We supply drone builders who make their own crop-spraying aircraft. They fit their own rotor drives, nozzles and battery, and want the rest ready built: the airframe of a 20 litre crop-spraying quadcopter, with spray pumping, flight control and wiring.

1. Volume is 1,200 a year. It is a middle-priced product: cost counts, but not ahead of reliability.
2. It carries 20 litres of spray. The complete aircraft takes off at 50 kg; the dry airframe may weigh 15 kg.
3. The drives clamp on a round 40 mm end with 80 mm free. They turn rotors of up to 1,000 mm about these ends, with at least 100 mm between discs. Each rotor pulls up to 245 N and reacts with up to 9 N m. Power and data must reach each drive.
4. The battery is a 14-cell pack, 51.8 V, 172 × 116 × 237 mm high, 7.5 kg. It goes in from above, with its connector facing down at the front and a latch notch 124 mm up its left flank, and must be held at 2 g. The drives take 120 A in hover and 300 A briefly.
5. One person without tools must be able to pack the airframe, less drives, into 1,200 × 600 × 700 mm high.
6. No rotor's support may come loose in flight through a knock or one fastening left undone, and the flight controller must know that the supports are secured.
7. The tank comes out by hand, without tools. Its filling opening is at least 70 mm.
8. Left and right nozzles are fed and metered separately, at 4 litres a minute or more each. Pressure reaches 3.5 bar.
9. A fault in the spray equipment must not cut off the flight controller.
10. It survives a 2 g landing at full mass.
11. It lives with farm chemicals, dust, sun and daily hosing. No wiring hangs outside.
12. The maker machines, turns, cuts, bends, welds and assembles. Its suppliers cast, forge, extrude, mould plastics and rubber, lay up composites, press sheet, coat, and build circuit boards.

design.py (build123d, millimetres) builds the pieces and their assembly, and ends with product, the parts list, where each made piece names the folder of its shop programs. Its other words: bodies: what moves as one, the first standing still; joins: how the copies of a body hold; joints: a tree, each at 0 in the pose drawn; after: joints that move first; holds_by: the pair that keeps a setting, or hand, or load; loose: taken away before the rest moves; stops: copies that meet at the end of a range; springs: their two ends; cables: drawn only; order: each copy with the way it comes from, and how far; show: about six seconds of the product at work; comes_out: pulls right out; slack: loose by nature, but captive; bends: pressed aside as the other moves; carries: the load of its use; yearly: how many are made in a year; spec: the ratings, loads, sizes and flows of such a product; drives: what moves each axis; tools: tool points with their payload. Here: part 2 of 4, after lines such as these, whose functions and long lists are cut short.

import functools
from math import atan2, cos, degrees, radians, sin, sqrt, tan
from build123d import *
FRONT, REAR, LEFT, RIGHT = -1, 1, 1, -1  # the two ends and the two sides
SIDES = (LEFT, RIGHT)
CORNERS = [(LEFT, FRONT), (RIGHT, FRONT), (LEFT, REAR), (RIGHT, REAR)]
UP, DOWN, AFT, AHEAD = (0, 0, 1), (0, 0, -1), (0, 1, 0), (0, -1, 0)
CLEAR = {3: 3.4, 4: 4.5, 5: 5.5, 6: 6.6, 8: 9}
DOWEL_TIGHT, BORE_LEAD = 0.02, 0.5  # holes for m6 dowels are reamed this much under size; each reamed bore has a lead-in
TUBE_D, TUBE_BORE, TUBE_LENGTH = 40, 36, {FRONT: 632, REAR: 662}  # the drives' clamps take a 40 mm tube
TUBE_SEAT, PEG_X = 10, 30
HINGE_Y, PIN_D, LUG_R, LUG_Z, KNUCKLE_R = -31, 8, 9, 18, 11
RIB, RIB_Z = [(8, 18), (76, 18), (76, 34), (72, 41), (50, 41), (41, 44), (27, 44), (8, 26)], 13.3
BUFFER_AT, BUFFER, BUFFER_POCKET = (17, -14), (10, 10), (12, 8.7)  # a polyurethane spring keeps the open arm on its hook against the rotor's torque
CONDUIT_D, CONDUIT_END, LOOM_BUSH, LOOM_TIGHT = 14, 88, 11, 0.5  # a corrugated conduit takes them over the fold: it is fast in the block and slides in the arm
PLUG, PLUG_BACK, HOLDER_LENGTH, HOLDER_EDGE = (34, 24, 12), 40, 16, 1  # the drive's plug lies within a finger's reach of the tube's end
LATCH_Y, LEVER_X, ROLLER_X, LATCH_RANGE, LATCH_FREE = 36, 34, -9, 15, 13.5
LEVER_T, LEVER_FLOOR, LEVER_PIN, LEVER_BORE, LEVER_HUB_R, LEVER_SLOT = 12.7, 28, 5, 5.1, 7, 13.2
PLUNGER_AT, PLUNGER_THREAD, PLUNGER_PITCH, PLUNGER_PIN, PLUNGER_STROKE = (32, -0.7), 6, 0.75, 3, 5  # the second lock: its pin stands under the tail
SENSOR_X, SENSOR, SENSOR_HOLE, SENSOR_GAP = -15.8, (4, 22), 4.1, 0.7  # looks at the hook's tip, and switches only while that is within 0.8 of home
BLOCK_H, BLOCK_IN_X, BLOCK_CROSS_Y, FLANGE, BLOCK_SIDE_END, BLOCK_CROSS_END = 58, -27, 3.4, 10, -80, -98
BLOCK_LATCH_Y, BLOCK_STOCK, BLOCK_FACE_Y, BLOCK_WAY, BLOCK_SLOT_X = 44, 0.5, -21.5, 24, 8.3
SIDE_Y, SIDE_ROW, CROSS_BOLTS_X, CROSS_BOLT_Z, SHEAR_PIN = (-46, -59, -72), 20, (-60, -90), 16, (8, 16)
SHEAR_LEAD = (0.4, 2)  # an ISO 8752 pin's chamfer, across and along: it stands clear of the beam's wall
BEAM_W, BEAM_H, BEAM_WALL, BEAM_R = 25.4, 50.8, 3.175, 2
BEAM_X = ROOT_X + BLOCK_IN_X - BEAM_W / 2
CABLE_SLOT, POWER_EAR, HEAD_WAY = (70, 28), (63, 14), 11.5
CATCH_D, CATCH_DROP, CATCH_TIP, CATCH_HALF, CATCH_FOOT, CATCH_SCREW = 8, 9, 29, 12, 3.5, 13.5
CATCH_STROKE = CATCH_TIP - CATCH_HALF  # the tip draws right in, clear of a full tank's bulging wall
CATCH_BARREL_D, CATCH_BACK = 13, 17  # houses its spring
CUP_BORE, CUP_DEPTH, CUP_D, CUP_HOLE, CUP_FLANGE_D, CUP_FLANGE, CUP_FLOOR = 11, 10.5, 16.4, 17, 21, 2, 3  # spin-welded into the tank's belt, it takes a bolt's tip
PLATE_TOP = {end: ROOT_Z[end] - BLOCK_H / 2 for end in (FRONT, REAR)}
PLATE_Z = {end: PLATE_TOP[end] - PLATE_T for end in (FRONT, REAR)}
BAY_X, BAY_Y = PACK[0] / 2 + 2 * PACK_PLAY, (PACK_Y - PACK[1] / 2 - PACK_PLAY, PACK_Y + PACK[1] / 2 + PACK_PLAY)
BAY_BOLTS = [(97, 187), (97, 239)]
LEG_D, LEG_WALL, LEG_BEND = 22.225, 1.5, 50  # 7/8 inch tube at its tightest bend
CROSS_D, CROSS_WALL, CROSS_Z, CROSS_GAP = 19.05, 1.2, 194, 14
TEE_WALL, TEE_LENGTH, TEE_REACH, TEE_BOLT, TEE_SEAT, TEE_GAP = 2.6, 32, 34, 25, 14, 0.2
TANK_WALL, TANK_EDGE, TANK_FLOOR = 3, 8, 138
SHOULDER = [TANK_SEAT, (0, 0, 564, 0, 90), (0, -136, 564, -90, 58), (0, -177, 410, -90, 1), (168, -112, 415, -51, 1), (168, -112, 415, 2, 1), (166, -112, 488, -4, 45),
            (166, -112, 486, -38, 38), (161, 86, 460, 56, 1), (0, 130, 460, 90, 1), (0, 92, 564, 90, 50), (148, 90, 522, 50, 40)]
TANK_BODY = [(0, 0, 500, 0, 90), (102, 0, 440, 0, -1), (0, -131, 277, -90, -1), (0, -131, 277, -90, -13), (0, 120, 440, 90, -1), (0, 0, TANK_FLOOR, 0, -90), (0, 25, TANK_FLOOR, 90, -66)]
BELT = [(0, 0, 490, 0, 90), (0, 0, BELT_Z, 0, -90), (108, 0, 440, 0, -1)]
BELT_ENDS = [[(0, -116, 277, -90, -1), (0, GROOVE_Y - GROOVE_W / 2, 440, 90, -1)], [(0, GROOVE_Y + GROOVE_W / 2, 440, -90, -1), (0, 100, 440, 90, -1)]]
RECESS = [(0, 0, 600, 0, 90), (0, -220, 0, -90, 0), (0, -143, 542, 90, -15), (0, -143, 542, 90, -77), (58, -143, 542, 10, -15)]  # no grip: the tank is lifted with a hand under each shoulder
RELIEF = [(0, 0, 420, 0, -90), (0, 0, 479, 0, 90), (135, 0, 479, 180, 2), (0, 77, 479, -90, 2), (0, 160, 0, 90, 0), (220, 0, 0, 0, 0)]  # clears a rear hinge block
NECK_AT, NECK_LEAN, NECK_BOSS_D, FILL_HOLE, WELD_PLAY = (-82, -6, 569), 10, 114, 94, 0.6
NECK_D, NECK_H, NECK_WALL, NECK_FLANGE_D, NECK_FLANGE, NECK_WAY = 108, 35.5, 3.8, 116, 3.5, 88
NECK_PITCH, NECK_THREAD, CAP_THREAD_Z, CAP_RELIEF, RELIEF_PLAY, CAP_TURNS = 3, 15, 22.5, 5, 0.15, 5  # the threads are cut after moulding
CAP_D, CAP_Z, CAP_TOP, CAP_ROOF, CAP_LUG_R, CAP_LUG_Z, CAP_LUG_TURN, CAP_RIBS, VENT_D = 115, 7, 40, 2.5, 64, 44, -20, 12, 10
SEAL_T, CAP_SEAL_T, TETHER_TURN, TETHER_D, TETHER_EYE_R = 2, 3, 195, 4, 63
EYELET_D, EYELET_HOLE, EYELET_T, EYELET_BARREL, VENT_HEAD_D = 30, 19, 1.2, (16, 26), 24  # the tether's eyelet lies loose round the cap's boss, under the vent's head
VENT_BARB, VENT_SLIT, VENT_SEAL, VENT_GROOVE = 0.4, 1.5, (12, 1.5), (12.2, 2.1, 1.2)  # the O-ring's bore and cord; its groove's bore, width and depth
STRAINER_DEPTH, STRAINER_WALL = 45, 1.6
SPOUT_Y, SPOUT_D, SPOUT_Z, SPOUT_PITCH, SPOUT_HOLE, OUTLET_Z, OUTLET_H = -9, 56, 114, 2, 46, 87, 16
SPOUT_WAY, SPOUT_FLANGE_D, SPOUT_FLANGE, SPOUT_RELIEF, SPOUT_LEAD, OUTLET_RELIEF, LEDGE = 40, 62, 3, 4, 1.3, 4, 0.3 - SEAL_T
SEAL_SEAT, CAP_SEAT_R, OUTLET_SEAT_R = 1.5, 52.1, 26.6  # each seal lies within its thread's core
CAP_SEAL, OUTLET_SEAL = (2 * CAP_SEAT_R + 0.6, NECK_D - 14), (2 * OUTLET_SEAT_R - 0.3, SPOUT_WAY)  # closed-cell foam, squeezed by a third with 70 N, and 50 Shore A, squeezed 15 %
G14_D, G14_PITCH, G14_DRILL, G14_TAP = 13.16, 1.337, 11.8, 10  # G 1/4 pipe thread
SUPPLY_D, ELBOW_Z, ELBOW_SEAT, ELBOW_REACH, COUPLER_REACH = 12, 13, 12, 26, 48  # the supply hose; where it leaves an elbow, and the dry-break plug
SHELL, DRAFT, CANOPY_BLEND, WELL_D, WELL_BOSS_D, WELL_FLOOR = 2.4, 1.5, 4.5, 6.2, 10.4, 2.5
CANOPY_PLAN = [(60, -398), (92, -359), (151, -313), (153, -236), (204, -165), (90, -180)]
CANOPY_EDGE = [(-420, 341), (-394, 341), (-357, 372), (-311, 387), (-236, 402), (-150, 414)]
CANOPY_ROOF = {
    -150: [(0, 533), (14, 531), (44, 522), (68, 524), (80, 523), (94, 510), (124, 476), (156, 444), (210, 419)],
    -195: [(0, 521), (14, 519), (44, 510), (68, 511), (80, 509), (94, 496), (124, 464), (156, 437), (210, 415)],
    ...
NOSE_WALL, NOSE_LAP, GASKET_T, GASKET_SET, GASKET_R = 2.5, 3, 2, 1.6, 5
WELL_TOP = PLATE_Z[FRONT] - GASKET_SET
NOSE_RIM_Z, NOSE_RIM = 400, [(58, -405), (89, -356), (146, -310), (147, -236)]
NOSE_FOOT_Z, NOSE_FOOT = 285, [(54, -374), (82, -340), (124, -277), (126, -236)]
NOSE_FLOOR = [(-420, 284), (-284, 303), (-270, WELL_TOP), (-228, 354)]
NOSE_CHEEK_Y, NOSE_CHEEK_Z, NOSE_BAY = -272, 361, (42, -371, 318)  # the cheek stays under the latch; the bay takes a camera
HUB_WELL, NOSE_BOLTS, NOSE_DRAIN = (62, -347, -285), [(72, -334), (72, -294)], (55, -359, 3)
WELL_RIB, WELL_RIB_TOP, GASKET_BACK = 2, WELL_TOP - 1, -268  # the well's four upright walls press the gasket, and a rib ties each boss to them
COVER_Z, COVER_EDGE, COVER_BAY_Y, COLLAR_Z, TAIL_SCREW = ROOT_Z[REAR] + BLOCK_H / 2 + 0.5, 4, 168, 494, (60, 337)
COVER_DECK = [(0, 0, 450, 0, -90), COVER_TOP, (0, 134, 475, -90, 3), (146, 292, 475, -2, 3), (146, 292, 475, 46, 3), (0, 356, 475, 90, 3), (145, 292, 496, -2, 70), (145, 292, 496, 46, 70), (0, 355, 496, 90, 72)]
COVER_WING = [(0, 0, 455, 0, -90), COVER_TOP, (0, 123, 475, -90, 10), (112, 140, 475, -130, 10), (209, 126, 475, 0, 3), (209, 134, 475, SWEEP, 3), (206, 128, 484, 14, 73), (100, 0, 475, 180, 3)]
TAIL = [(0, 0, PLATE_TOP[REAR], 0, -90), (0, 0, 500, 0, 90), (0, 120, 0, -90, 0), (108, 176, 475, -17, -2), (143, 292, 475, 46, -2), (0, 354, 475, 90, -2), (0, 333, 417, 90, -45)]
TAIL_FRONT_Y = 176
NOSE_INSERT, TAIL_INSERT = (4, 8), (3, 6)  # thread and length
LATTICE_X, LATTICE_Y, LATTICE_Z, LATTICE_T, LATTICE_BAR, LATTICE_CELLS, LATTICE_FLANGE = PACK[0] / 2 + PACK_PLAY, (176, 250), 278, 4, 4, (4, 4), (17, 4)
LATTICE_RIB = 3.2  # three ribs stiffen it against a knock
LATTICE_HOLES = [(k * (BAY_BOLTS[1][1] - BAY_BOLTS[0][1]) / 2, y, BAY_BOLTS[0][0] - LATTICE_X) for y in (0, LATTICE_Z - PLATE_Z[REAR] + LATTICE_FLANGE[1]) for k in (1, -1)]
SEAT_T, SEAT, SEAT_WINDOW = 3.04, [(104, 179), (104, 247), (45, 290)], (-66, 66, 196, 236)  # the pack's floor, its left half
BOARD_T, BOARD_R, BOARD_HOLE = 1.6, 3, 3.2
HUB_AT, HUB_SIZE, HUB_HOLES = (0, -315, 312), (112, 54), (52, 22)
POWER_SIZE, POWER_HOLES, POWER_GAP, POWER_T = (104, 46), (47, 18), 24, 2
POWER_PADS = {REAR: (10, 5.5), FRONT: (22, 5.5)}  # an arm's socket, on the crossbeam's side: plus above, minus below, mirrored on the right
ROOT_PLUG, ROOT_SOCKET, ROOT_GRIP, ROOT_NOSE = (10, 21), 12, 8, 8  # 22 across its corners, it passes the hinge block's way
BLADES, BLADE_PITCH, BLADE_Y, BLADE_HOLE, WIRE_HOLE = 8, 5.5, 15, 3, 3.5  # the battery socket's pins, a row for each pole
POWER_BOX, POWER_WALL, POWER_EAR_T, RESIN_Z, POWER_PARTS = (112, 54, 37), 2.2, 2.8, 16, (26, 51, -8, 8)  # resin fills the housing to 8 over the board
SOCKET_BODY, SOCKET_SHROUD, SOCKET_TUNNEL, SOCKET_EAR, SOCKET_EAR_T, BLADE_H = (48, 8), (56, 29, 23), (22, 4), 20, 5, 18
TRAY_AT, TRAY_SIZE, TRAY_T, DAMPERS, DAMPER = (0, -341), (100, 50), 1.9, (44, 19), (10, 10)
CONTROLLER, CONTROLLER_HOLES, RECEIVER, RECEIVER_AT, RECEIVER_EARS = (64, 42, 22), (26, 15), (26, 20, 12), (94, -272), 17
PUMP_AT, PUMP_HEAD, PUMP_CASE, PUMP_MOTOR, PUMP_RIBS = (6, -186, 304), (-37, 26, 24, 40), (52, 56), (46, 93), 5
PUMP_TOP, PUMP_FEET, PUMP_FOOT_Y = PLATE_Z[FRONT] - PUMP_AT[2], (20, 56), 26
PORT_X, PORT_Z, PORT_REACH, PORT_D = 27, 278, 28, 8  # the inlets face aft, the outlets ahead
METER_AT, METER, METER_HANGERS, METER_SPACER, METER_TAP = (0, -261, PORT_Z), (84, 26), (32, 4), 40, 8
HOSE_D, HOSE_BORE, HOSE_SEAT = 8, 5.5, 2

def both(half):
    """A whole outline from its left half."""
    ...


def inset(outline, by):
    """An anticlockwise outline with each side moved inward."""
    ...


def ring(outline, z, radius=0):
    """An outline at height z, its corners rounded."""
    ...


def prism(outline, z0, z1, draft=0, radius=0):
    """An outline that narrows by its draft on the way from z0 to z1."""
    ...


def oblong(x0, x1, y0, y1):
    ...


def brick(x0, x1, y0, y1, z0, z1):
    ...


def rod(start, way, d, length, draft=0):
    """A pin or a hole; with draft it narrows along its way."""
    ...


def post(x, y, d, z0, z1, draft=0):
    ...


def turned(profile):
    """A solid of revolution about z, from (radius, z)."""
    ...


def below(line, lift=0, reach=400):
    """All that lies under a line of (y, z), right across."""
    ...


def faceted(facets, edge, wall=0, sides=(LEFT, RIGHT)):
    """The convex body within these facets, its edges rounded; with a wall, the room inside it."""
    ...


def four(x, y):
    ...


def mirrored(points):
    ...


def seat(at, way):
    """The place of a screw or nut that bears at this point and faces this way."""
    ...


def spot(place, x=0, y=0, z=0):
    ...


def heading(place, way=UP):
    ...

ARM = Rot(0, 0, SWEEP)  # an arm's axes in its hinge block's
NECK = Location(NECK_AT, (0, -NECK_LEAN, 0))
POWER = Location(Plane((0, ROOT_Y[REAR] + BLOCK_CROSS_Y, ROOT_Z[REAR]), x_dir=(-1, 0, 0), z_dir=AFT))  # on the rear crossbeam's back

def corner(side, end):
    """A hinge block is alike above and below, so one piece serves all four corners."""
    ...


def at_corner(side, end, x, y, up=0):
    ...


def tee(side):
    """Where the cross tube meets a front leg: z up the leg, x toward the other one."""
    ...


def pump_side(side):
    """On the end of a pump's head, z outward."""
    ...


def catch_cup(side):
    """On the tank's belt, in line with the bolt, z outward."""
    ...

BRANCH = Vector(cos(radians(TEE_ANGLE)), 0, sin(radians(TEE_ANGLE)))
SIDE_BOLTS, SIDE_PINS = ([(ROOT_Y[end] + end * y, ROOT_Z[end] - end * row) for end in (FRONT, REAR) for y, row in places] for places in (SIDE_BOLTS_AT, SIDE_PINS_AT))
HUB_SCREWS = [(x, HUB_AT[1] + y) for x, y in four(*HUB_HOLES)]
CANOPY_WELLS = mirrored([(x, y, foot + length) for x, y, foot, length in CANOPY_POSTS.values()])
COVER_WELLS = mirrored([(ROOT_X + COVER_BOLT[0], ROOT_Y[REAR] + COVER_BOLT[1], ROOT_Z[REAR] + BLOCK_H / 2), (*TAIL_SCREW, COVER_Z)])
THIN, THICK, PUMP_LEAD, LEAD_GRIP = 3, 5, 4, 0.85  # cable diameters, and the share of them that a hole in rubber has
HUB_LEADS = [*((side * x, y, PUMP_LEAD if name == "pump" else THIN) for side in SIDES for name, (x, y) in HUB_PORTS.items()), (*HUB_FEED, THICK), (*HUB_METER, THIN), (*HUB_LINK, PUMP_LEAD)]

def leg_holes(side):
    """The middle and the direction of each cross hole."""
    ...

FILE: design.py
def tee_form(wall):
    """The leg's and the branch's barrels, their ends domed for draft."""
    leg_r, branch_r, half = LEG_D / 2 + wall, CROSS_D / 2 + wall, TEE_LENGTH / 2
    return [turned([(0, -half - 1.5), (leg_r, -half), (leg_r, half), (0, half + 1.5)]), Plane((0, 0, 0), z_dir=BRANCH) * turned([(0, 0), (branch_r, 0), (branch_r, TEE_REACH), (0, TEE_REACH + 1.5)])]


def tee_half(k):
    with BuildPart() as half:
        add(tee_form(TEE_WALL))
        add([rod(at + Vector(0, k * 6, 0), (0, k, 0), 10, TEE_SEAT - 6, 2) for at in (Vector(), BRANCH * TEE_BOLT)])
        split(bisect_by=Plane((0, k * TEE_GAP, 0), z_dir=(0, k, 0)))
        add([post(0, 0, LEG_D, -TEE_LENGTH, TEE_LENGTH), rod((0, 0, 0), BRANCH, CROSS_D, 2 * TEE_REACH)], mode=Mode.SUBTRACT)
        add([rod(at, (0, k, 0), CLEAR[4], 20) for at in (Vector(), BRANCH * TEE_BOLT)], mode=Mode.SUBTRACT)
    return half.part


def make_tee_half():
    return tee_half(1)


def make_tee_mate():
    return tee_half(-1)


# ================================================================ Tank
@functools.cache
def tank_form(wall=0):
    """With a wall, the room inside."""
    with BuildPart() as shoulder:
        add(faceted(SHOULDER, TANK_EDGE, wall))
        for recesses, edge in (([faceted(RECESS, 6, -wall)], 5), ([faceted(RELIEF, 4, -wall, (side,)) for side in SIDES], 4.5)):
            add(recesses, mode=Mode.SUBTRACT)
            fillet(shoulder.edges(Select.NEW), edge - wall)
        add(post(*NECK_AT[:2], NECK_BOSS_D - 2 * wall, 495, 590, 1).split(Plane(NECK).offset(-wall), Keep.BOTTOM))
        fillet(shoulder.edges(Select.NEW), 2 + wall)
    with BuildPart() as form:
        add(faceted(TANK_BODY, 11, wall))
        for more, blend in (([faceted(BELT + ends, 6, wall) for ends in BELT_ENDS], 4), (shoulder.part, 2.5)):
            add(more)
            fillet(form.edges(Select.NEW), blend + wall)
    return form.part


def make_tank():
    with BuildPart() as tank:
        add(tank_form())
        add(tank_form(TANK_WALL), mode=Mode.SUBTRACT)
        add([NECK * post(0, 0, FILL_HOLE, -6, 1), post(0, SPOUT_Y, SPOUT_HOLE, TANK_FLOOR - 1, TANK_FLOOR + 6)], mode=Mode.SUBTRACT)
        add([catch_cup(side) * post(0, 0, CUP_HOLE, -6, 1) for side in SIDES], mode=Mode.SUBTRACT)
    return tank.part


def make_catch_cup():
    r, flange, end = CUP_D / 2, CUP_FLANGE_D / 2, -CUP_DEPTH - CUP_FLOOR
    with BuildPart() as cup:
        add(turned([(0, end), (r - 0.2, end), (r, 0), (flange, 0), (flange - 0.02, 1), (flange - CUP_FLANGE + 1, CUP_FLANGE), (0, CUP_FLANGE)]))
        add(post(0, 0, CUP_BORE, CUP_FLANGE, -CUP_DEPTH, 0.7), mode=Mode.SUBTRACT)
    return cup.part


def make_filler_neck():
    r, way, spigot = NECK_D / 2, NECK_WAY / 2, (FILL_HOLE - WELD_PLAY) / 2
    with BuildPart() as neck:
        add(turned([(way, -TANK_WALL), (spigot - 0.1, -TANK_WALL), (spigot, 0), (NECK_FLANGE_D / 2, 0), (NECK_FLANGE_D / 2 - 0.1, NECK_FLANGE), (r + 0.3, NECK_FLANGE), (r, NECK_H - NECK_THREAD),
                    (r, NECK_H), (r - NECK_WALL + 0.2, NECK_H), (r - NECK_WALL - 0.2, NECK_FLANGE), (way + 0.15, NECK_FLANGE)]))
        with Locations(Rot(0, 0, TETHER_TURN)):  # the tether's eye
            add(prism(oblong(r, TETHER_EYE_R + 5, -5, 5), 0, NECK_FLANGE, 1.5, 4))
            add(post(TETHER_EYE_R, 0, TETHER_D + 0.4, -1, NECK_FLANGE + 1), mode=Mode.SUBTRACT)
    return neck.part


def make_cap():
    r, bore, roof, seat = CAP_D / 2, NECK_D / 2, CAP_TOP - CAP_ROOF, CAP_TOP - CAP_ROOF - SEAL_SEAT
    lug = [(34, CAP_TOP - 1), (r - 2, CAP_TOP - 1), (r - 2, CAP_Z), (CAP_LUG_R + 0.7, CAP_Z), (CAP_LUG_R, CAP_LUG_Z), (r - 6, CAP_LUG_Z)]
    with BuildPart() as cap:
        add(turned([(bore + 0.7, CAP_Z), (r + 0.2, CAP_Z), (r - 0.2, CAP_TOP - 1.5), (r - 1.7, CAP_TOP), (9, CAP_TOP), (8.8, CAP_TOP + 2), (VENT_D / 2, CAP_TOP + 2), (VENT_D / 2, roof),
                    (CAP_SEAT_R, roof), (CAP_SEAT_R, seat), (bore + RELIEF_PLAY, seat), (bore + RELIEF_PLAY, seat - CAP_RELIEF), (bore, seat - CAP_RELIEF), (bore, CAP_THREAD_Z), (bore + 0.45, CAP_THREAD_Z)]))
        with PolarLocations(0, CAP_RIBS, CAP_LUG_TURN + 180 / CAP_RIBS):
            add(prism(oblong(r - 1.5, r + 1.3, -1.5, 1.5), CAP_Z, CAP_TOP - 3, 0.6, 0.8))
        fin = Plane.XZ * prism(lug, -4, 4)
        with PolarLocations(0, 4, CAP_LUG_TURN):
            add(fin & prism(oblong(20, 80, -2.1, 2.1), CAP_Z, CAP_LUG_Z + 1, 0.6))
    return cap.part


def make_outlet_neck():
    """About its mouth."""
    r, way, spigot, top = SPOUT_D / 2, SPOUT_WAY / 2, (SPOUT_HOLE - WELD_PLAY) / 2, TANK_FLOOR - SPOUT_Z
    under, relief = top - SPOUT_FLANGE, SPOUT_D / 2 - 0.7 * SPOUT_PITCH
    with BuildPart() as neck:
        add(turned([(way, 0), (r - SPOUT_LEAD, 0), (r, SPOUT_LEAD), (r, under - SPOUT_RELIEF), (relief, under - SPOUT_RELIEF), (relief, under), (SPOUT_FLANGE_D / 2, under), (SPOUT_FLANGE_D / 2, top),
                    (spigot, top), (spigot, top + TANK_WALL), (way, top + TANK_WALL)]))
    return neck.part


def flat_ring(outer, inner, thick):
    with BuildPart() as part:
        with BuildSketch():
            Circle(outer / 2)
            Circle(inner / 2, mode=Mode.SUBTRACT)
        extrude(amount=thick)
    return part.part


def make_cap_seal():
    return flat_ring(*CAP_SEAL, CAP_SEAL_T)


def make_outlet_seal():
    return flat_ring(*OUTLET_SEAL, SEAL_T)


def strainer_form(wall=0):
    return post(0, 0, NECK_WAY - 1 - 2 * wall, STRAINER_WALL, wall - STRAINER_DEPTH, 4)


def make_strainer():
    with BuildPart() as strainer:
        add([strainer_form(), post(0, 0, NECK_D - 2 * NECK_WALL - 3, 0, STRAINER_WALL)])
        add(strainer_form(STRAINER_WALL), mode=Mode.SUBTRACT)
        with BuildSketch(Plane.XY.offset(-STRAINER_DEPTH)):
            for y in range(-30, 31, 5):
                half = sqrt((NECK_WAY / 2 - 9) ** 2 - y**2)
                with Locations((half / 2 + 0.75, y), (-half / 2 - 0.75, y)):
                    Rectangle(half - 1.5, 1.5)
        extrude(amount=STRAINER_WALL, mode=Mode.SUBTRACT)
    return strainer.part


def outlet_bore():
    """The G 1/4 port, a funnel, the filter's seat, the seal's ledge, a relief and the thread."""
    r, low, seat = SPOUT_D / 2, OUTLET_Z - SPOUT_Z, LEDGE + SEAL_SEAT
    return turned([(0, low), (G14_D / 2, low), (G14_D / 2, low + G14_TAP), (20.5, LEDGE - 1.5), (22.1, LEDGE - 1.5), (22.2, LEDGE), (OUTLET_SEAT_R, LEDGE), (OUTLET_SEAT_R, seat),
                   (r + RELIEF_PLAY, seat), (r + RELIEF_PLAY, seat + OUTLET_RELIEF), (r, seat + OUTLET_RELIEF), (r, OUTLET_H), (0, OUTLET_H)])


def make_outlet_cover():
    """About the spout's mouth."""
    r, low = SPOUT_D / 2, OUTLET_Z - SPOUT_Z
    with BuildPart() as cover:
        add(turned([(0, low), (9.8, low), (10, low + G14_TAP), (25, LEDGE - 4), (r + 3.1, LEDGE - 3), (r + 3.4, OUTLET_H), (0, OUTLET_H)]))
        add(outlet_bore(), mode=Mode.SUBTRACT)
        with PolarLocations(0, 8):
            add(prism(oblong(r + 1.5, r + 5.5, -1.4, 1.4), OUTLET_H, 0, 1, 0.8))
    return cover.part


# ================================================================ Covers and housings
@functools.cache
def canopy_form(wall=0):
    sections = []
    for y, row in CANOPY_ROOF.items():
        top = [Vector(x * (1 - wall / 200), y + 0.5 * wall, z - wall) for x, z in [*((-x, z) for x, z in row[:0:-1]), *row]]
        roof = Edge.make_spline(top, parameters=list(range(len(top))))
        sections.append(Wire([roof, *Wire.make_polygon([top[-1], (top[-1].X, top[0].Y, 250), (top[0].X, top[0].Y, 250), top[0]], close=False).edges()]))
    body = Solid.make_loft(sections) & prism(inset(both(CANOPY_PLAN), wall), 330, 545, DRAFT, 7 - wall)
    return body.solid().fillet(CANOPY_BLEND - wall, max(body.faces(), key=lambda face: face.area * face.normal_at().Z).edges())


def well_bosses(wells):
    return [post(x, y, WELL_BOSS_D + 1.4, z + 40, z, 1) for x, y, z in wells]


def screw_wells(wells):
    return [Pos(x, y, z) * turned([(0, 0), (CLEAR[3] / 2, 0), (CLEAR[3] / 2, WELL_FLOOR), (WELL_D / 2, WELL_FLOOR), (WELL_D / 2 + 0.7, 45), (0, 45)]) for x, y, z in wells]


def make_canopy():
    with BuildPart() as canopy:
        add(canopy_form())
        add([canopy_form(SHELL).cut(*well_bosses(CANOPY_WELLS)), below(CANOPY_EDGE), *screw_wells(CANOPY_WELLS)], mode=Mode.SUBTRACT)
    return canopy.part


def nose_form(wall=0):
    """With a wall, the room inside, open above and behind."""
    plans = [inset(both([*half[:-1], (half[-1][0], half[-1][1] + 8)]), wall * 1.03) for half in (NOSE_FOOT, NOSE_RIM)]
    body = Solid.make_loft([ring(plan, z, 6 - wall) for plan, z in zip(plans, (NOSE_FOOT_Z, NOSE_RIM_Z))], ruled=True)
    x, y, z = NOSE_BAY
    bay = prism(inset(oblong(-x, x, y - 40, y), -wall), 270, z + wall, 3, 4 + wall)
    if not wall:
        return body - below(NOSE_FLOOR) - bay
    floor = [(y - wall * k, z + wall * m) for (y, z), (k, m) in zip(NOSE_FLOOR[:3], ((0, 1), (0.7, 0.9), (1.1, 0)))]
    return body - below([*floor, (-200, WELL_TOP)]) - bay


def nose_rim():
    """The top edge (y, z): inside the canopy's skirt, then down to the cheek."""
    edge = [(y, z + NOSE_LAP) for y, z in CANOPY_EDGE[:4]]
    return [*edge, (NOSE_CHEEK_Y - 10, edge[-1][1] + 6), (NOSE_CHEEK_Y, NOSE_CHEEK_Z), (NOSE_RIM[-1][1] - 4, NOSE_CHEEK_Z), (NOSE_RIM[-1][1], 340), (-200, 340)]


def insert_hole(d, length):
    """The seat of a threaded insert, and the core that goes on down its boss."""
    return turned([(0, 0), (d / 2 + 0.5, 0), (d / 2 + 0.5, -length), (d / 2 + 0.4, -length), (d / 2 - 0.1, -48), (0, -48)])


def make_nose_housing():
    x, front, back = HUB_WELL
    with BuildPart() as inside:  # the hub board's well and the bosses
        add(prism(oblong(-x - 1.7, x + 1.7, front - 1.7, back + 1.7), 290, WELL_TOP, 0.5, 6))
        add([prism(oblong(-reach, reach, y - WELL_RIB / 2, y + WELL_RIB / 2), 290, WELL_RIB_TOP, 0.5) for reach, y in NOSE_BOLTS])
        add(prism(oblong(-x + 1, x - 1, front + 1, back - 1), WELL_TOP, 290, 0.5, 4), mode=Mode.SUBTRACT)
        add([post(*p, 10.6, 290, PLATE_Z[FRONT], 0.7) for p in mirrored(NOSE_BOLTS)] + [post(*p, 7, 290, HUB_AT[2], 1) for p in HUB_SCREWS])
        add([Pos(*p, PLATE_Z[FRONT]) * insert_hole(*NOSE_INSERT) for p in mirrored(NOSE_BOLTS)] + [post(*p, 2.45, HUB_AT[2], 290, 0.55) for p in HUB_SCREWS], mode=Mode.SUBTRACT)
    with BuildPart() as housing:
        add(nose_form())
        add(nose_form(NOSE_WALL) - inside.part, mode=Mode.SUBTRACT)
        add(below(nose_rim()), mode=Mode.INTERSECT)
        add([post(*drain, NOSE_FOOT_Z, 300) for drain in mirrored([NOSE_DRAIN])], mode=Mode.SUBTRACT)
    return housing.part


def gasket_outline():
    x, front, _ = HUB_WELL
    return both([(x + 7, front - 5), (x + 19, front + 8), (x + 19, GASKET_BACK)])


def gasket_holes():
    return [(x, y, 10.5) for x, y in mirrored(NOSE_BOLTS)] + [(x, HUB_AT[1] + y, LEAD_GRIP * d) for x, y, d in HUB_LEADS]


def make_hub_gasket():
    """An unbroken sheet that seals the well against the nose plate, and grips each lead all round."""
    with BuildPart() as gasket:
        with BuildSketch():
            add(Face(ring(gasket_outline(), 0, GASKET_R)))
            for x, y, d in gasket_holes():
                with Locations((x, y)):
                    Circle(d / 2, mode=Mode.SUBTRACT)
        extrude(amount=GASKET_T, dir=UP)
    return gasket.part


def cover_form(wall=0):
    return faceted(COVER_DECK, COVER_EDGE, wall).fuse(*(faceted(COVER_WING, COVER_EDGE, wall, (side,)) for side in SIDES))


def bay_opening(wall=0):
    return prism(inset(oblong(-BAY_X - 0.5, BAY_X + 0.5, COVER_BAY_Y, BAY_Y[1] + 0.5), -wall), 510, COLLAR_Z - (not wall), DRAFT, 5 + wall)


def make_rear_cover():
    with BuildPart() as cover:
        add(cover_form())
        add(cover_form(SHELL).cut(bay_opening(SHELL), *well_bosses(COVER_WELLS)), mode=Mode.SUBTRACT)
        add([bay_opening(), *screw_wells(COVER_WELLS)], mode=Mode.SUBTRACT)
        add(brick(-250, 250, 100, 400, 400, COVER_Z).cut(*(post(x, y, 14, z, COVER_Z + 1) for x, y, z in COVER_WELLS[::2])), mode=Mode.SUBTRACT)
    return cover.part


def tail_form(wall=0):
    return faceted(TAIL, 6, wall)


def tail_extent():
    return below([(TAIL_FRONT_Y, PLATE_TOP[REAR] - 1), (TAIL_FRONT_Y + 3, COVER_Z), (400, COVER_Z)])


def make_tail_housing():
    floor = PLATE_TOP[REAR]
    boss = post(0, 0, 9.2, floor - COVER_Z, 0, 0.6) - insert_hole(*TAIL_INSERT)
    with BuildPart() as housing:
        add(tail_form())
        add(tail_form(NOSE_WALL).cut(*(Pos(*p, COVER_Z) * boss for p in mirrored([TAIL_SCREW]))), mode=Mode.SUBTRACT)
        add(tail_extent(), mode=Mode.INTERSECT)
        add([prism(oblong(-BAY_X, BAY_X, 150, BAY_Y[1]), floor - 1, floor + 4, radius=5), *(post(*p, CLEAR[4], floor - 1, floor + 4) for p in mirrored(BAY_BOLTS))], mode=Mode.SUBTRACT)
    return housing.part


def lattice():
    """Its own axes: x along the aircraft from its middle, y up from the tail plate, z outward from the battery."""
    half, high, (reach, thick), (columns, rows) = (LATTICE_Y[1] - LATTICE_Y[0]) / 2, PLATE_Z[REAR] - LATTICE_Z, LATTICE_FLANGE, LATTICE_CELLS
    across, down = (2 * half - LATTICE_BAR) / columns, (high - thick) / rows
    with BuildPart() as guide:
        add(prism(oblong(-half, half, -high, 0), 0, LATTICE_T, 1.5, 3))
        cell = prism(oblong(0, across - LATTICE_BAR, 0, down - LATTICE_BAR), LATTICE_T, 0, 2, 2)
        with Locations([(LATTICE_BAR - half + i * across, LATTICE_BAR - high + j * down) for i in range(columns) for j in range(rows)]):
            add(cell, mode=Mode.SUBTRACT)
        add([prism(oblong(2 - half, half - 2, y - thick, y), 0, reach, 0.5) for y in (0, thick - high)])  # head and foot
        rib = prism(oblong(-LATTICE_RIB / 2, LATTICE_RIB / 2, 1 - high, -1), 1, reach, 0.6) & Plane.YZ * prism([(-high, 1), (0, 1), (0, reach - 1), (-thick, reach - 1), (-high, 2 * LATTICE_T)], -5, 5)
        with Locations([(k * (half - LATTICE_BAR / 2), 0) for k in (-1, 0, 1)]):
            add(rib)
    return guide.part


def make_battery_guide():
    with BuildPart() as guide:
        add(lattice())
        add([rod(at, AHEAD, CLEAR[4], LATTICE_FLANGE[1]) for at in LATTICE_HOLES], mode=Mode.SUBTRACT)
    return guide.part


def seat_blank():
    with BuildSketch() as blank:
        add(Face(ring(both(SEAT), 0, 5)))
        add(Face(ring(oblong(*SEAT_WINDOW), 0, 8)), mode=Mode.SUBTRACT)
        with Locations(mirrored(BAY_BOLTS)):
            Circle(CLEAR[4] / 2, mode=Mode.SUBTRACT)
    return blank.sketch


def make_battery_seat():
    with BuildPart() as part:
        extrude(seat_blank(), amount=SEAT_T, dir=UP)
    return part.part


# ================================================================ Electrics
def bare_board(size, holes, thick):
    with BuildPart() as board:
        with BuildSketch():
            RectangleRounded(*size, BOARD_R)
            with Locations(four(*holes)):
                Circle(BOARD_HOLE / 2, mode=Mode.SUBTRACT)
        extrude(amount=thick)
    return board.part


def make_hub_board():
    return bare_board(HUB_SIZE, HUB_HOLES, BOARD_T)


def blade_row():
    return [(k - (BLADES - 1) / 2) * BLADE_PITCH for k in range(BLADES)]

def make_power_board():
    with BuildPart() as board:
        add(bare_board(POWER_SIZE, POWER_HOLES, POWER_T))
        with Locations([(x, k * BLADE_Y) for x in blade_row() for k in (1, -1)]):
            Hole(BLADE_HOLE / 2)
        with Locations([p for pad in POWER_PADS.values() for p in four(*pad)]):
            Hole(WIRE_HOLE / 2)
    return board.part


def power_form(wall=0):
    x, y, deep = POWER_BOX
    return prism(inset(oblong(-x / 2, x / 2, -y / 2, y / 2), wall), 0, deep - wall, 1, 5 - wall)


def socket_notch():
    (wide, deep), wall = SOCKET_BODY, POWER_BOX[1] / 2
    return prism(oblong(-wide / 2 - 0.5, wide / 2 + 0.5, wall - 6, wall + 4), 0, POWER_GAP + POWER_T + deep + 0.1, 0.7)


def power_room():
    return power_form(POWER_WALL).cut(*(post(*p, 6.8, POWER_BOX[2], POWER_GAP + POWER_T, 0.7) for p in four(*POWER_HOLES)))


def make_power_housing():
    top = POWER_GAP + POWER_T
    with BuildPart() as housing:
        add([power_form(), prism(oblong(-POWER_EAR[0] - 6, POWER_EAR[0] + 6, -POWER_EAR[1] - 6, POWER_EAR[1] + 6), 0, POWER_EAR_T, 1, 4)])
        add(power_room(), mode=Mode.SUBTRACT)
        add([post(*p, 2.5, top, top + 8.6, 0.5) for p in four(*POWER_HOLES)] + [post(*p, CLEAR[3], 0, POWER_EAR_T) for p in four(*POWER_EAR)], mode=Mode.SUBTRACT)
        add(socket_notch(), mode=Mode.SUBTRACT)
    return housing.part


def make_avionics_tray():
    with BuildPart() as tray:
        with BuildSketch():
            RectangleRounded(*TRAY_SIZE, 5)
            with Locations(four(*DAMPERS) + four(*CONTROLLER_HOLES)):
                Circle(CLEAR[3] / 2, mode=Mode.SUBTRACT)
            RectangleRounded(36, 26, 5, mode=Mode.SUBTRACT)
        extrude(amount=TRAY_T)
    return tray.part


# ================================================================ Bought parts
def hexagon(across, z0, z1):
    return prism([(across / sqrt(3) * cos(radians(a)), across / sqrt(3) * sin(radians(a))) for a in range(0, 360, 60)], z0, z1)


def make_screw(kind):
    standard, size = kind.split()
    d, length = (float(v) for v in size.lstrip("M").split("x"))
    r, high = {"ISO4762": ({3: 2.75, 4: 3.5, 5: 4.25, 8: 6.5}.get(d), d), "ISO7380": ({6: 5.25}.get(d, 0.95 * d), 0.55 * d), "TAPPING": (0.95 * d, 0.83 * d), "ISO4026": (d / 2, 0)}[standard]
    crown = [(r, 0), (r, high - 0.4), (r - 0.4, high)] if standard == "ISO4762" else [(r, 0), (r, 0.3 * high), (0.75 * r, 0.8 * high), (0.45 * r, high)] if high else []
    point = (0.3, 0.8 * d) if standard == "TAPPING" else (d / 2 - 0.5, 0.5)
    with BuildPart() as screw:
        add(turned([(0, -length), (point[0], -length), (d / 2, point[1] - length), (d / 2, 0), *crown, (0, high)]))
        add(hexagon(0.75 * d if standard == "ISO4762" else d / 2, high - 0.4 * d, high), mode=Mode.SUBTRACT)
    return screw.part


def make_lock_nut(d):
    with BuildPart() as nut:
        flats, high = {4: (3.2, 5), 5: (4.7, 6.2)}[d]
        add([hexagon(d + 3, 0, flats), post(0, 0, d + 2.4, 0, high)])
        Hole(d / 2)
    return nut.part


def make_dowel(d, length):
    with BuildPart() as dowel:
        add(turned([(0, 0), (d / 2 - 0.5, 0), (d / 2, 0.5), (d / 2, length - 0.5), (d / 2 - 0.5, length), (0, length)]))
    return dowel.part


def make_e_clip(groove, outer, thick):
    with BuildPart() as part:
        add(flat_ring(outer, groove, thick))
        add(prism([(x * groove, y * groove) for x, y in ((0.25, -0.43), (1.2, -0.6), (1.2, 0.6), (0.25, 0.43))], 0, thick), mode=Mode.SUBTRACT)
    return part.part


def make_insert(d, length):
    with BuildPart() as insert:
        add(post(0, 0, d + 1, -length, 0))
        Hole(d / 2)
    return insert.part


def make_spring_pin():
    (d, length), (across, along) = SHEAR_PIN, SHEAR_LEAD
    r = (d + DOWEL_TIGHT) / 2
    with BuildPart() as pin:
        add(turned([(0, 0), (r - across, 0), (r, along), (r, length - along), (r - across, length), (0, length)]))
        add([post(0, 0, d - 3, 0, length), brick(0, d, -0.4, 0.4, 0, length)], mode=Mode.SUBTRACT)
    return pin.part


def make_lock_switch():
    with BuildPart() as part:
        add(post(0, 0, SENSOR[0], 0, -SENSOR[1]))
    return part.part


def make_loom_bush():
    """Slit along one side, it opens over the conduit."""
    r, bore = (BLOCK_WAY + LOOM_TIGHT) / 2, (CONDUIT_D - LOOM_TIGHT) / 2
    with BuildPart() as bush:
        add(turned([(bore, 0), (r - 1, 0), (r, 1), (r, LOOM_BUSH), (bore + 3, LOOM_BUSH), (bore, LOOM_BUSH - 4)]))
        add(brick(0, r, -0.1, 0.1, 0, LOOM_BUSH), mode=Mode.SUBTRACT)
    return bush.part


def plunger_pin(play=0, stroke=0):
    """With play and stroke, its room in the body."""
    nose = LEVER_SLOT / 2 + 0.2 - RIB_Z
    return post(0, 0, PLUNGER_PIN + play, nose - PLUNGER_STROKE, 6) + post(0, 0, PLUNGER_PIN + 1.2 + play, nose + 0.5, nose + 1.5 + stroke)


def make_plunger_body():
    with BuildPart() as body:
        add([hexagon(8, 0, 3), post(0, 0, PLUNGER_THREAD, LEVER_SLOT / 2 + 0.2 - RIB_Z, 0)])
        add(plunger_pin(0.05, PLUNGER_STROKE), mode=Mode.SUBTRACT)
    return body.part


def make_plunger_pin():
    with BuildPart() as pin:
        add([plunger_pin(), turned([(0, 3.1), (3.5, 3.1), (3.5, 6), (6, 7.5), (6, 9), (5, 10), (0, 10)])])
    return pin.part


def catch_shank(play=0, stroke=0):
    """With play and stroke, its room in the body."""
    return rod((-CATCH_BACK - 1, 0, -CATCH_DROP), (1, 0, 0), CATCH_D + play, CATCH_BACK + 1 + CATCH_TIP) + rod((CATCH_HALF - 4, 0, -CATCH_DROP), (-1, 0, 0), CATCH_D + 2 + play, 2 + stroke)


def make_catch_body():
    with BuildPart() as body:
        add([prism(oblong(-10, 10, -CATCH_SCREW - 5.5, CATCH_SCREW + 5.5), -CATCH_FOOT, 0, radius=3), Plane.YZ * prism(oblong(-7, 7, -CATCH_DROP - 7, 0), -CATCH_HALF, CATCH_HALF, radius=3)])
        add(rod((0, 0, -CATCH_DROP), (-1, 0, 0), CATCH_BARREL_D, CATCH_BACK))
        add([catch_shank(0.1, CATCH_STROKE), *(post(0, k * CATCH_SCREW, CLEAR[4], -CATCH_FOOT, 0) for k in (1, -1))], mode=Mode.SUBTRACT)
    return body.part


def make_catch_bolt():
    """Its tip is bevelled above, so what is lowered past it pushes it back."""
    with BuildPart() as bolt:
        add([catch_shank(), seat((-CATCH_BACK - 0.1, 0, -CATCH_DROP), (-1, 0, 0)) * turned([(0, 0), (5, 0), (5, 5), (8, 8), (8, 11), (7, 12), (0, 12)])])
        split(bisect_by=Plane((CATCH_TIP, 0, -CATCH_DROP - CATCH_D / 2 + 1), z_dir=(1, 0, 1)), keep=Keep.BOTTOM)
    return bolt.part


def make_buffer():
    d, high = BUFFER
    with BuildPart() as part:
        add(post(0, 0, d, 0, -high))
    return part.part


def make_post(length, body=None, d=3):
    """A stud below, a tapped hole above: a hexagon spacer, or a rubber damper of that diameter."""
    with BuildPart() as part:
        add([post(0, 0, body, 0, length) if body else hexagon({3: 5.5, 4: 7}[d], 0, length), post(0, 0, d, -6, 0)])
        add(post(0, 0, d, length, length - min(8, length - 3)), mode=Mode.SUBTRACT)
    return part.part


def make_arm_tube(end):
    with BuildPart() as tube:
        with BuildSketch(Plane.YZ.offset(TUBE_SEAT)):
            Circle(TUBE_D / 2)
            Circle(TUBE_BORE / 2, mode=Mode.SUBTRACT)
        extrude(amount=TUBE_LENGTH[end])
        add(post(PEG_X, 0, 5.1, 0, TUBE_D), mode=Mode.SUBTRACT)
    return tube.part


def make_arm_plug():
    long, wide, high = PLUG
    with BuildPart() as plug:
        add(prism(oblong(-wide / 2, wide / 2, -high / 2, high / 2), -long / 2, long / 2, radius=3))
        add([post(x, 0, d, long / 2 - 10, long / 2) for x, d in ((-7, 5), (0, 3), (7, 5))], mode=Mode.SUBTRACT)
    return plug.part


def make_grommet():
    """Edge guard in a crossbeam's cable slot, about the middle of the wall."""
    long, wide = CABLE_SLOT
    with BuildPart() as grommet:
        for grow, half in ((3, BEAM_WALL / 2 + 1.2), (-4, 5)):
            with BuildSketch():
                SlotOverall(long + grow, wide + grow)
            extrude(amount=half, both=True, mode=Mode.ADD if grow > 0 else Mode.SUBTRACT)
        with BuildSketch():
            SlotOverall(long + 8, wide + 8)
            SlotOverall(long, wide, mode=Mode.SUBTRACT)
        extrude(amount=BEAM_WALL / 2, both=True, mode=Mode.SUBTRACT)
    return grommet.part


def make_battery_socket():
    """In the power housing's axes. Its foot bridges the board's terminals, and its ear lies on the crossbeam."""
    (wide, deep), (long, thick, high), top, board = SOCKET_BODY, SOCKET_SHROUD, POWER_BOX[1] / 2 + 0.3, POWER_GAP + POWER_T
    back, floor, ear = board + deep, top + 3, BEAM_H / 2 + SOCKET_EAR_T
    with BuildPart() as part:
        add([brick(-wide / 2, wide / 2, -BLADE_Y - 4, top, board, back), brick(-wide / 2, wide / 2, POWER_SIZE[1] / 2 + 0.5, top, 0.2, back), brick(-long / 2, long / 2, top, top + high, back - thick, back)])
        add([brick(-long / 2, long / 2, BEAM_H / 2, ear, 6 - BEAM_W, -0.2), brick(-long / 2, long / 2, top, ear, -0.2, back - thick)])
        add(brick(-wide, wide, -SOCKET_TUNNEL[0] / 2, SOCKET_TUNNEL[0] / 2, board, board + SOCKET_TUNNEL[1]), mode=Mode.SUBTRACT)
        for side in SIDES:  # each pole has its own cup, drained at the side
            add([Pos(side * long / 4) * brick(2 - long / 4, long / 4 - 2, floor, top + high, back - thick + 3, back - 3), Pos(side * long / 2) * brick(-3, 3, floor, floor + 3, back - 11, back - 3)], mode=Mode.SUBTRACT)
            add(rod((side * SOCKET_EAR, ear, -BEAM_W / 2), AHEAD, CLEAR[4], SOCKET_EAR_T), mode=Mode.SUBTRACT)
        add([brick(x - 1, x + 1, floor, floor + BLADE_H, back - thick + 7, back - 7) for x in (-20, -14, -8, 8, 14, 20)])  # blades
    return part.part


def keyed(wall=0):
    """The section of an arm's root plug: two corners are cut off, so it goes in one way round."""
    x, y = (size / 2 for size in ROOT_PLUG)
    return inset(both([(x - 3, -y), (x, 3 - y), (x, y - 1), (x - 1, y)]), wall)


def make_root_socket():
    with BuildPart() as part:
        add(prism(keyed(), 0, ROOT_SOCKET))
        add(prism(keyed(1), 0, ROOT_NOSE), mode=Mode.SUBTRACT)
    return part.part


def make_root_plug():
    with BuildPart() as part:
        add([prism(keyed(), -ROOT_GRIP, 0), prism(keyed(1 - DOWEL_TIGHT), 0, ROOT_NOSE - 0.5)])
    return part.part


def make_potting():
    """Resin round the power board."""
    inner, outer, low, high = POWER_PARTS
    with BuildPart() as resin:
        add(power_room())
        split(bisect_by=Plane.XY.offset(RESIN_Z))
        add([prism(oblong(*(k * size / 2 for size in POWER_SIZE for k in (-1, 1))), POWER_GAP, POWER_GAP + POWER_T, radius=BOARD_R), make_battery_socket(), post(0, 0, THICK, 0, POWER_GAP)], mode=Mode.SUBTRACT)
        add([Pos(x) * prism(keyed(), 0, POWER_GAP) for x, _ in mirrored(POWER_PADS.values())] + [post(*p, 5.8, POWER_GAP - 2.6, POWER_GAP) for p in four(*POWER_HOLES)], mode=Mode.SUBTRACT)
        add([brick(*sorted((side * inner, side * outer)), low, high, POWER_GAP, POWER_BOX[2]) for side in SIDES], mode=Mode.SUBTRACT)
    return resin.part


def make_flight_controller():
    x, y, high = CONTROLLER
    with BuildPart() as part:
        add(prism(oblong(-x / 2, x / 2, -y / 2, y / 2), 0, high, radius=4))
        chamfer(part.edges().group_by(Axis.Z)[-1], 2)
        add([post(*p, 3, 0, 7) for p in four(*CONTROLLER_HOLES)], mode=Mode.SUBTRACT)
    return part.part


def make_receiver():
    x, y, high = RECEIVER
    with BuildPart() as part:
        add([prism(oblong(-x / 2, x / 2, -y / 2, y / 2), 0, high, radius=2), prism(oblong(-RECEIVER_EARS - 4, RECEIVER_EARS + 4, -4, 4), 0, 2, radius=3)])
        with Locations((RECEIVER_EARS, 0), (-RECEIVER_EARS, 0)):
            Hole(CLEAR[3] / 2)
    return part.part


def pump_rotor(play=0):
    return post(0, 0, 6 + play, PUMP_HEAD[3] + 4, PUMP_MOTOR[1] - 1 + 10 * play) + post(0, 0, 24 + 4 * play, PUMP_CASE[1] + 4 - play, PUMP_MOTOR[1] - 9 + play)


def make_pump_body():
    """Valve head, wobble-plate case and motor under one foot."""
    (low, high, half, head), (case_d, case), (motor_d, end) = PUMP_HEAD, PUMP_CASE, PUMP_MOTOR
    port = Vector(PORT_Z - PUMP_AT[2], -PORT_REACH, PORT_X - PUMP_AT[0])
    with BuildPart() as body:
        add([prism(oblong(low, high, -half, half), 0, head, radius=8), rod(port, AFT, 20, 2 * PORT_REACH)])
        add(turned([(0, head), (case_d / 2 - 0.5, head), (case_d / 2 - 0.5, case - 3), (motor_d / 2, case), (motor_d / 2, end - 2), (motor_d / 2 - 2, end), (0, end)]))
        add([post(0, 0, motor_d + 3, z, z + 1.5) for z in range(case + 8, case + 8 + 4 * PUMP_RIBS, 4)])
        add(Plane.YZ * prism(oblong(-PUMP_FOOT_Y - 5, PUMP_FOOT_Y + 5, PUMP_FEET[0] - 6, PUMP_FEET[1] + 6), high - 1, PUMP_TOP, radius=4))
        add([rod((PUMP_TOP, k * PUMP_FOOT_Y, z), (-1, 0, 0), 4, PUMP_TOP - high + 1) for z in PUMP_FEET for k in (1, -1)], mode=Mode.SUBTRACT)
        add([rod(port, AFT, PORT_D, 2 * PORT_REACH), rod(port, AFT, G14_D, G14_TAP), rod(port + (0, 2 * PORT_REACH, 0), AHEAD, G14_D, G14_TAP), pump_rotor(0.1)], mode=Mode.SUBTRACT)
    return body.part


def make_pump_rotor():
    with BuildPart() as rotor:
        add(pump_rotor())
    return rotor.part


def make_flow_meter():
    x, y = METER
    top = PLATE_Z[FRONT] - METER_SPACER - METER_AT[2]
    with BuildPart() as meter:
        add(Plane.XZ * prism(oblong(-x / 2, x / 2, -13, top), -y / 2, y / 2, radius=3))
        for side in SIDES:
            add([rod((side * PORT_X, -y / 2, 0), AFT, PORT_D, y), post(side * METER_HANGERS[0], METER_HANGERS[1], 4, top, top - METER_TAP)], mode=Mode.SUBTRACT)
            add([rod((side * PORT_X, end * y / 2, 0), (0, -end, 0), G14_D, G14_TAP) for end in (FRONT, REAR)], mode=Mode.SUBTRACT)
    return meter.part


def make_push_fitting():
    """G 1/4 to 8 mm hose."""
    with BuildPart() as fitting:
        add([hexagon(17, 0, 5), turned([(0, -8), (G14_D / 2, -8), (G14_D / 2, 0), (7, 0), (7, 10), (5.5, 10), (5.5, 11.5), (7, 11.5), (7, 13), (0, 13)])])
        add([post(0, 0, HOSE_BORE + 0.5, -8, 13), post(0, 0, HOSE_D - DOWEL_TIGHT, HOSE_SEAT, 13)], mode=Mode.SUBTRACT)
    return fitting.part


def make_push_elbow(ways=((1, 0, 0),), seat_d=SUPPLY_D - DOWEL_TIGHT):
    """G 1/4 to 12 mm hoses, which leave in these directions."""
    with BuildPart() as elbow:
        add([post(0, 0, G14_D, -8, 0), hexagon(17, 0, 4), post(0, 0, 17, 4, 22)])
        for way in ways:
            add(seat((0, 0, ELBOW_Z), way) * turned([(0, 3), (7, 3), (7, 10), (9, 10), (9, ELBOW_REACH), (0, ELBOW_REACH)]))
        add(post(0, 0, 9, -8, 18), mode=Mode.SUBTRACT)
        for way in ways:
            add(seat((0, 0, ELBOW_Z), way) * turned([(0, 1), (4.25, 1), (4.25, ELBOW_SEAT), (seat_d / 2, ELBOW_SEAT), (seat_d / 2, ELBOW_REACH), (0, ELBOW_REACH)]), mode=Mode.SUBTRACT)
    return elbow.part


def make_hose_plug():
    """In the cock's axes."""
    r, seat_x = SUPPLY_D / 2, COUPLER_REACH - 14
    with BuildPart() as plug:
        add(seat((0, 0, ELBOW_Z), (1, 0, 0)) * turned([(4.25, ELBOW_SEAT), (r, ELBOW_SEAT), (r, ELBOW_REACH + 0.5), (9, ELBOW_REACH + 0.5), (9, COUPLER_REACH - 3), (7.5, COUPLER_REACH - 3),
                                                     (7.5, COUPLER_REACH), (r, COUPLER_REACH), (r, seat_x), (4.25, seat_x)]))
    return plug.part


def cock_barrel(play=0):
    return turned([(0, 6 + play), (7 - play, 6 + play), (7 - play, 18.5 + play), (8 - play, 18.5 + play), (8 - play, 20 - play), (7 - play, 20 - play), (7 - play, 22), (0, 22)])


def make_cock_body():
    """An elbow with a quarter-turn plug in its barrel, and the socket of the dry-break coupling."""
    with BuildPart() as body:
        add([make_push_elbow(seat_d=SUPPLY_D + 0.05), post(0, 0, 19, 4, 22)])
        add([post(0, 0, 9, 0, 7), rod((0, 0, 13), (1, 0, 0), 8.5, 26), cock_barrel()], mode=Mode.SUBTRACT)
    return body.part


def make_cock_plug():
    with BuildPart() as plug:
        add([cock_barrel(0.03), prism(oblong(-10, 10, -1.5, 1.5), 22.2, 27, radius=1), post(0, 0, 6, 21, 23)])
        add([post(0, 0, 9, 0, 17.5), rod((0, 0, 13), (1, 0, 0), 8.5, 9)], mode=Mode.SUBTRACT)
    return plug.part


def make_vent():
    """A hard body that snaps into the cap on four legs, with a groove for its O-ring."""
    r, head, grip, (bore, width, depth) = VENT_D / 2, VENT_HEAD_D / 2, CAP_ROOF + 2, VENT_GROOVE
    with BuildPart() as vent:
        add(turned([(r - 1, -7), (r - 0.5, -7), (r + VENT_BARB, -grip), (r - 0.05, -grip), (r - 0.05, 0), (head, 0), (head, 3), (head - 2, 5), (0, 5), (0, 3), (r - 1, 3)]))
        add(flat_ring(bore + 2 * width, bore, depth), mode=Mode.SUBTRACT)
        with PolarLocations(0, 4):
            add(brick(0, VENT_D, -VENT_SLIT / 2, VENT_SLIT / 2, -7, 0), mode=Mode.SUBTRACT)
    return vent.part


def make_vent_seal():
    bore, cord = VENT_SEAL
    with BuildPart() as seal:
        Torus((bore + cord) / 2, cord / 2)
    return seal.part


def make_tether_eyelet():
    """A flat ring, and a barrel that is crimped on the cord."""
    (start, end), r = EYELET_BARREL, TETHER_D / 2 + EYELET_T
    with BuildPart() as eyelet:
        with BuildSketch():
            Circle(EYELET_D / 2)
            Polygon(*oblong(0, start + 2, -TETHER_D / 2, TETHER_D / 2), align=None)
            Circle(EYELET_HOLE / 2, mode=Mode.SUBTRACT)
        extrude(amount=EYELET_T)
        with BuildSketch(Plane.YZ.offset(start)), Locations((0, r)):
            Circle(r)
            Rectangle(TETHER_D, r, align=(Align.CENTER, Align.MAX))
            Circle(TETHER_D / 2, mode=Mode.SUBTRACT)
        extrude(amount=end - start)
    return eyelet.part


# ================================================================ Screws and nuts: standard, then the place of each copy
BLOCKS = [corner(*c) for c in CORNERS]
ARMS = [block * ARM for block in BLOCKS]
HINGES = [spot(arm, 0, HINGE_Y) for arm in ARMS]
LEVERS = [arm * Pos(LEVER_X, LATCH_Y) for arm in ARMS]
PLUGS = [arm * Location(Plane.YZ.offset(TUBE_SEAT + TUBE_LENGTH[end] - PLUG_BACK)) for arm, (_, end) in zip(ARMS, CORNERS)]
PLUNGERS = [seat(spot(lever, *PLUNGER_AT) - Vector(0, 0, RIB_Z), DOWN) for lever in LEVERS]
ROLLERS = [arm * Pos(ROLLER_X, LATCH_Y) for arm in ARMS]
PUMPS = [pump_side(side) for side in SIDES]
ROOT_SOCKETS = [POWER * Pos(x, 0, POWER_GAP - ROOT_SOCKET) for x, _ in mirrored(POWER_PADS.values())]
SHEAR_PINS = [*(seat(at_corner(*c, x, BLOCK_CROSS_Y + FLANGE), (0, -c[1], 0)) for c in CORNERS for x in CROSS_BOLTS_X),
              *(seat((side * (BEAM_X + BEAM_W / 2 + FLANGE), y, z), (-side, 0, 0)) for side in SIDES for y, z in SIDE_PINS)]
TRAY = Pos(*TRAY_AT, PLATE_TOP[FRONT] + DAMPER[1])
TETHER = NECK * Rot(0, 0, TETHER_TURN)
SPOUT = Pos(0, SPOUT_Y, SPOUT_Z)
OUTLET_ELBOW = Location(Plane((0, SPOUT_Y, OUTLET_Z), x_dir=AHEAD, z_dir=DOWN))
INLETS = [Location(Plane((side * PORT_X, PUMP_AT[1] + PORT_REACH, PORT_Z), x_dir=(-side, 0, 0), z_dir=AFT)) for side in SIDES]
FITTINGS = [seat((side * PORT_X, y, PORT_Z), way) for y, way in ((PUMP_AT[1] - PORT_REACH, AHEAD), (METER_AT[1] + METER[1] / 2, AFT), (METER_AT[1] - METER[1] / 2, AHEAD)) for side in SIDES]
METER_HOSE, CROSS_HOSE = (FITTINGS[0].position - FITTINGS[2].position).length - 2 * HOSE_SEAT, 2 * (PORT_X - ELBOW_SEAT)
CROSS_TUBE = Location(Plane((0, *tuple(tee(LEFT).position)[1:]), x_dir=(1, 0, 0), z_dir=heading(tee(LEFT), AFT)))


def through(middles, reach, way):
    """Seats on one side of a row of through bolts: the side that faces this way."""
    return [seat(at + axis * (k * reach), axis * k) for at, axis in middles for k in [1 if axis.dot(Vector(way(at))) > 0 else -1]]


SOCKET_HOLES = [hole for side in SIDES for hole in leg_holes(side)[:-1]]
TEE_HOLES = [(spot(tee(side), *(BRANCH * reach)), heading(tee(side), AFT)) for side in SIDES for reach in (0, TEE_BOLT)]
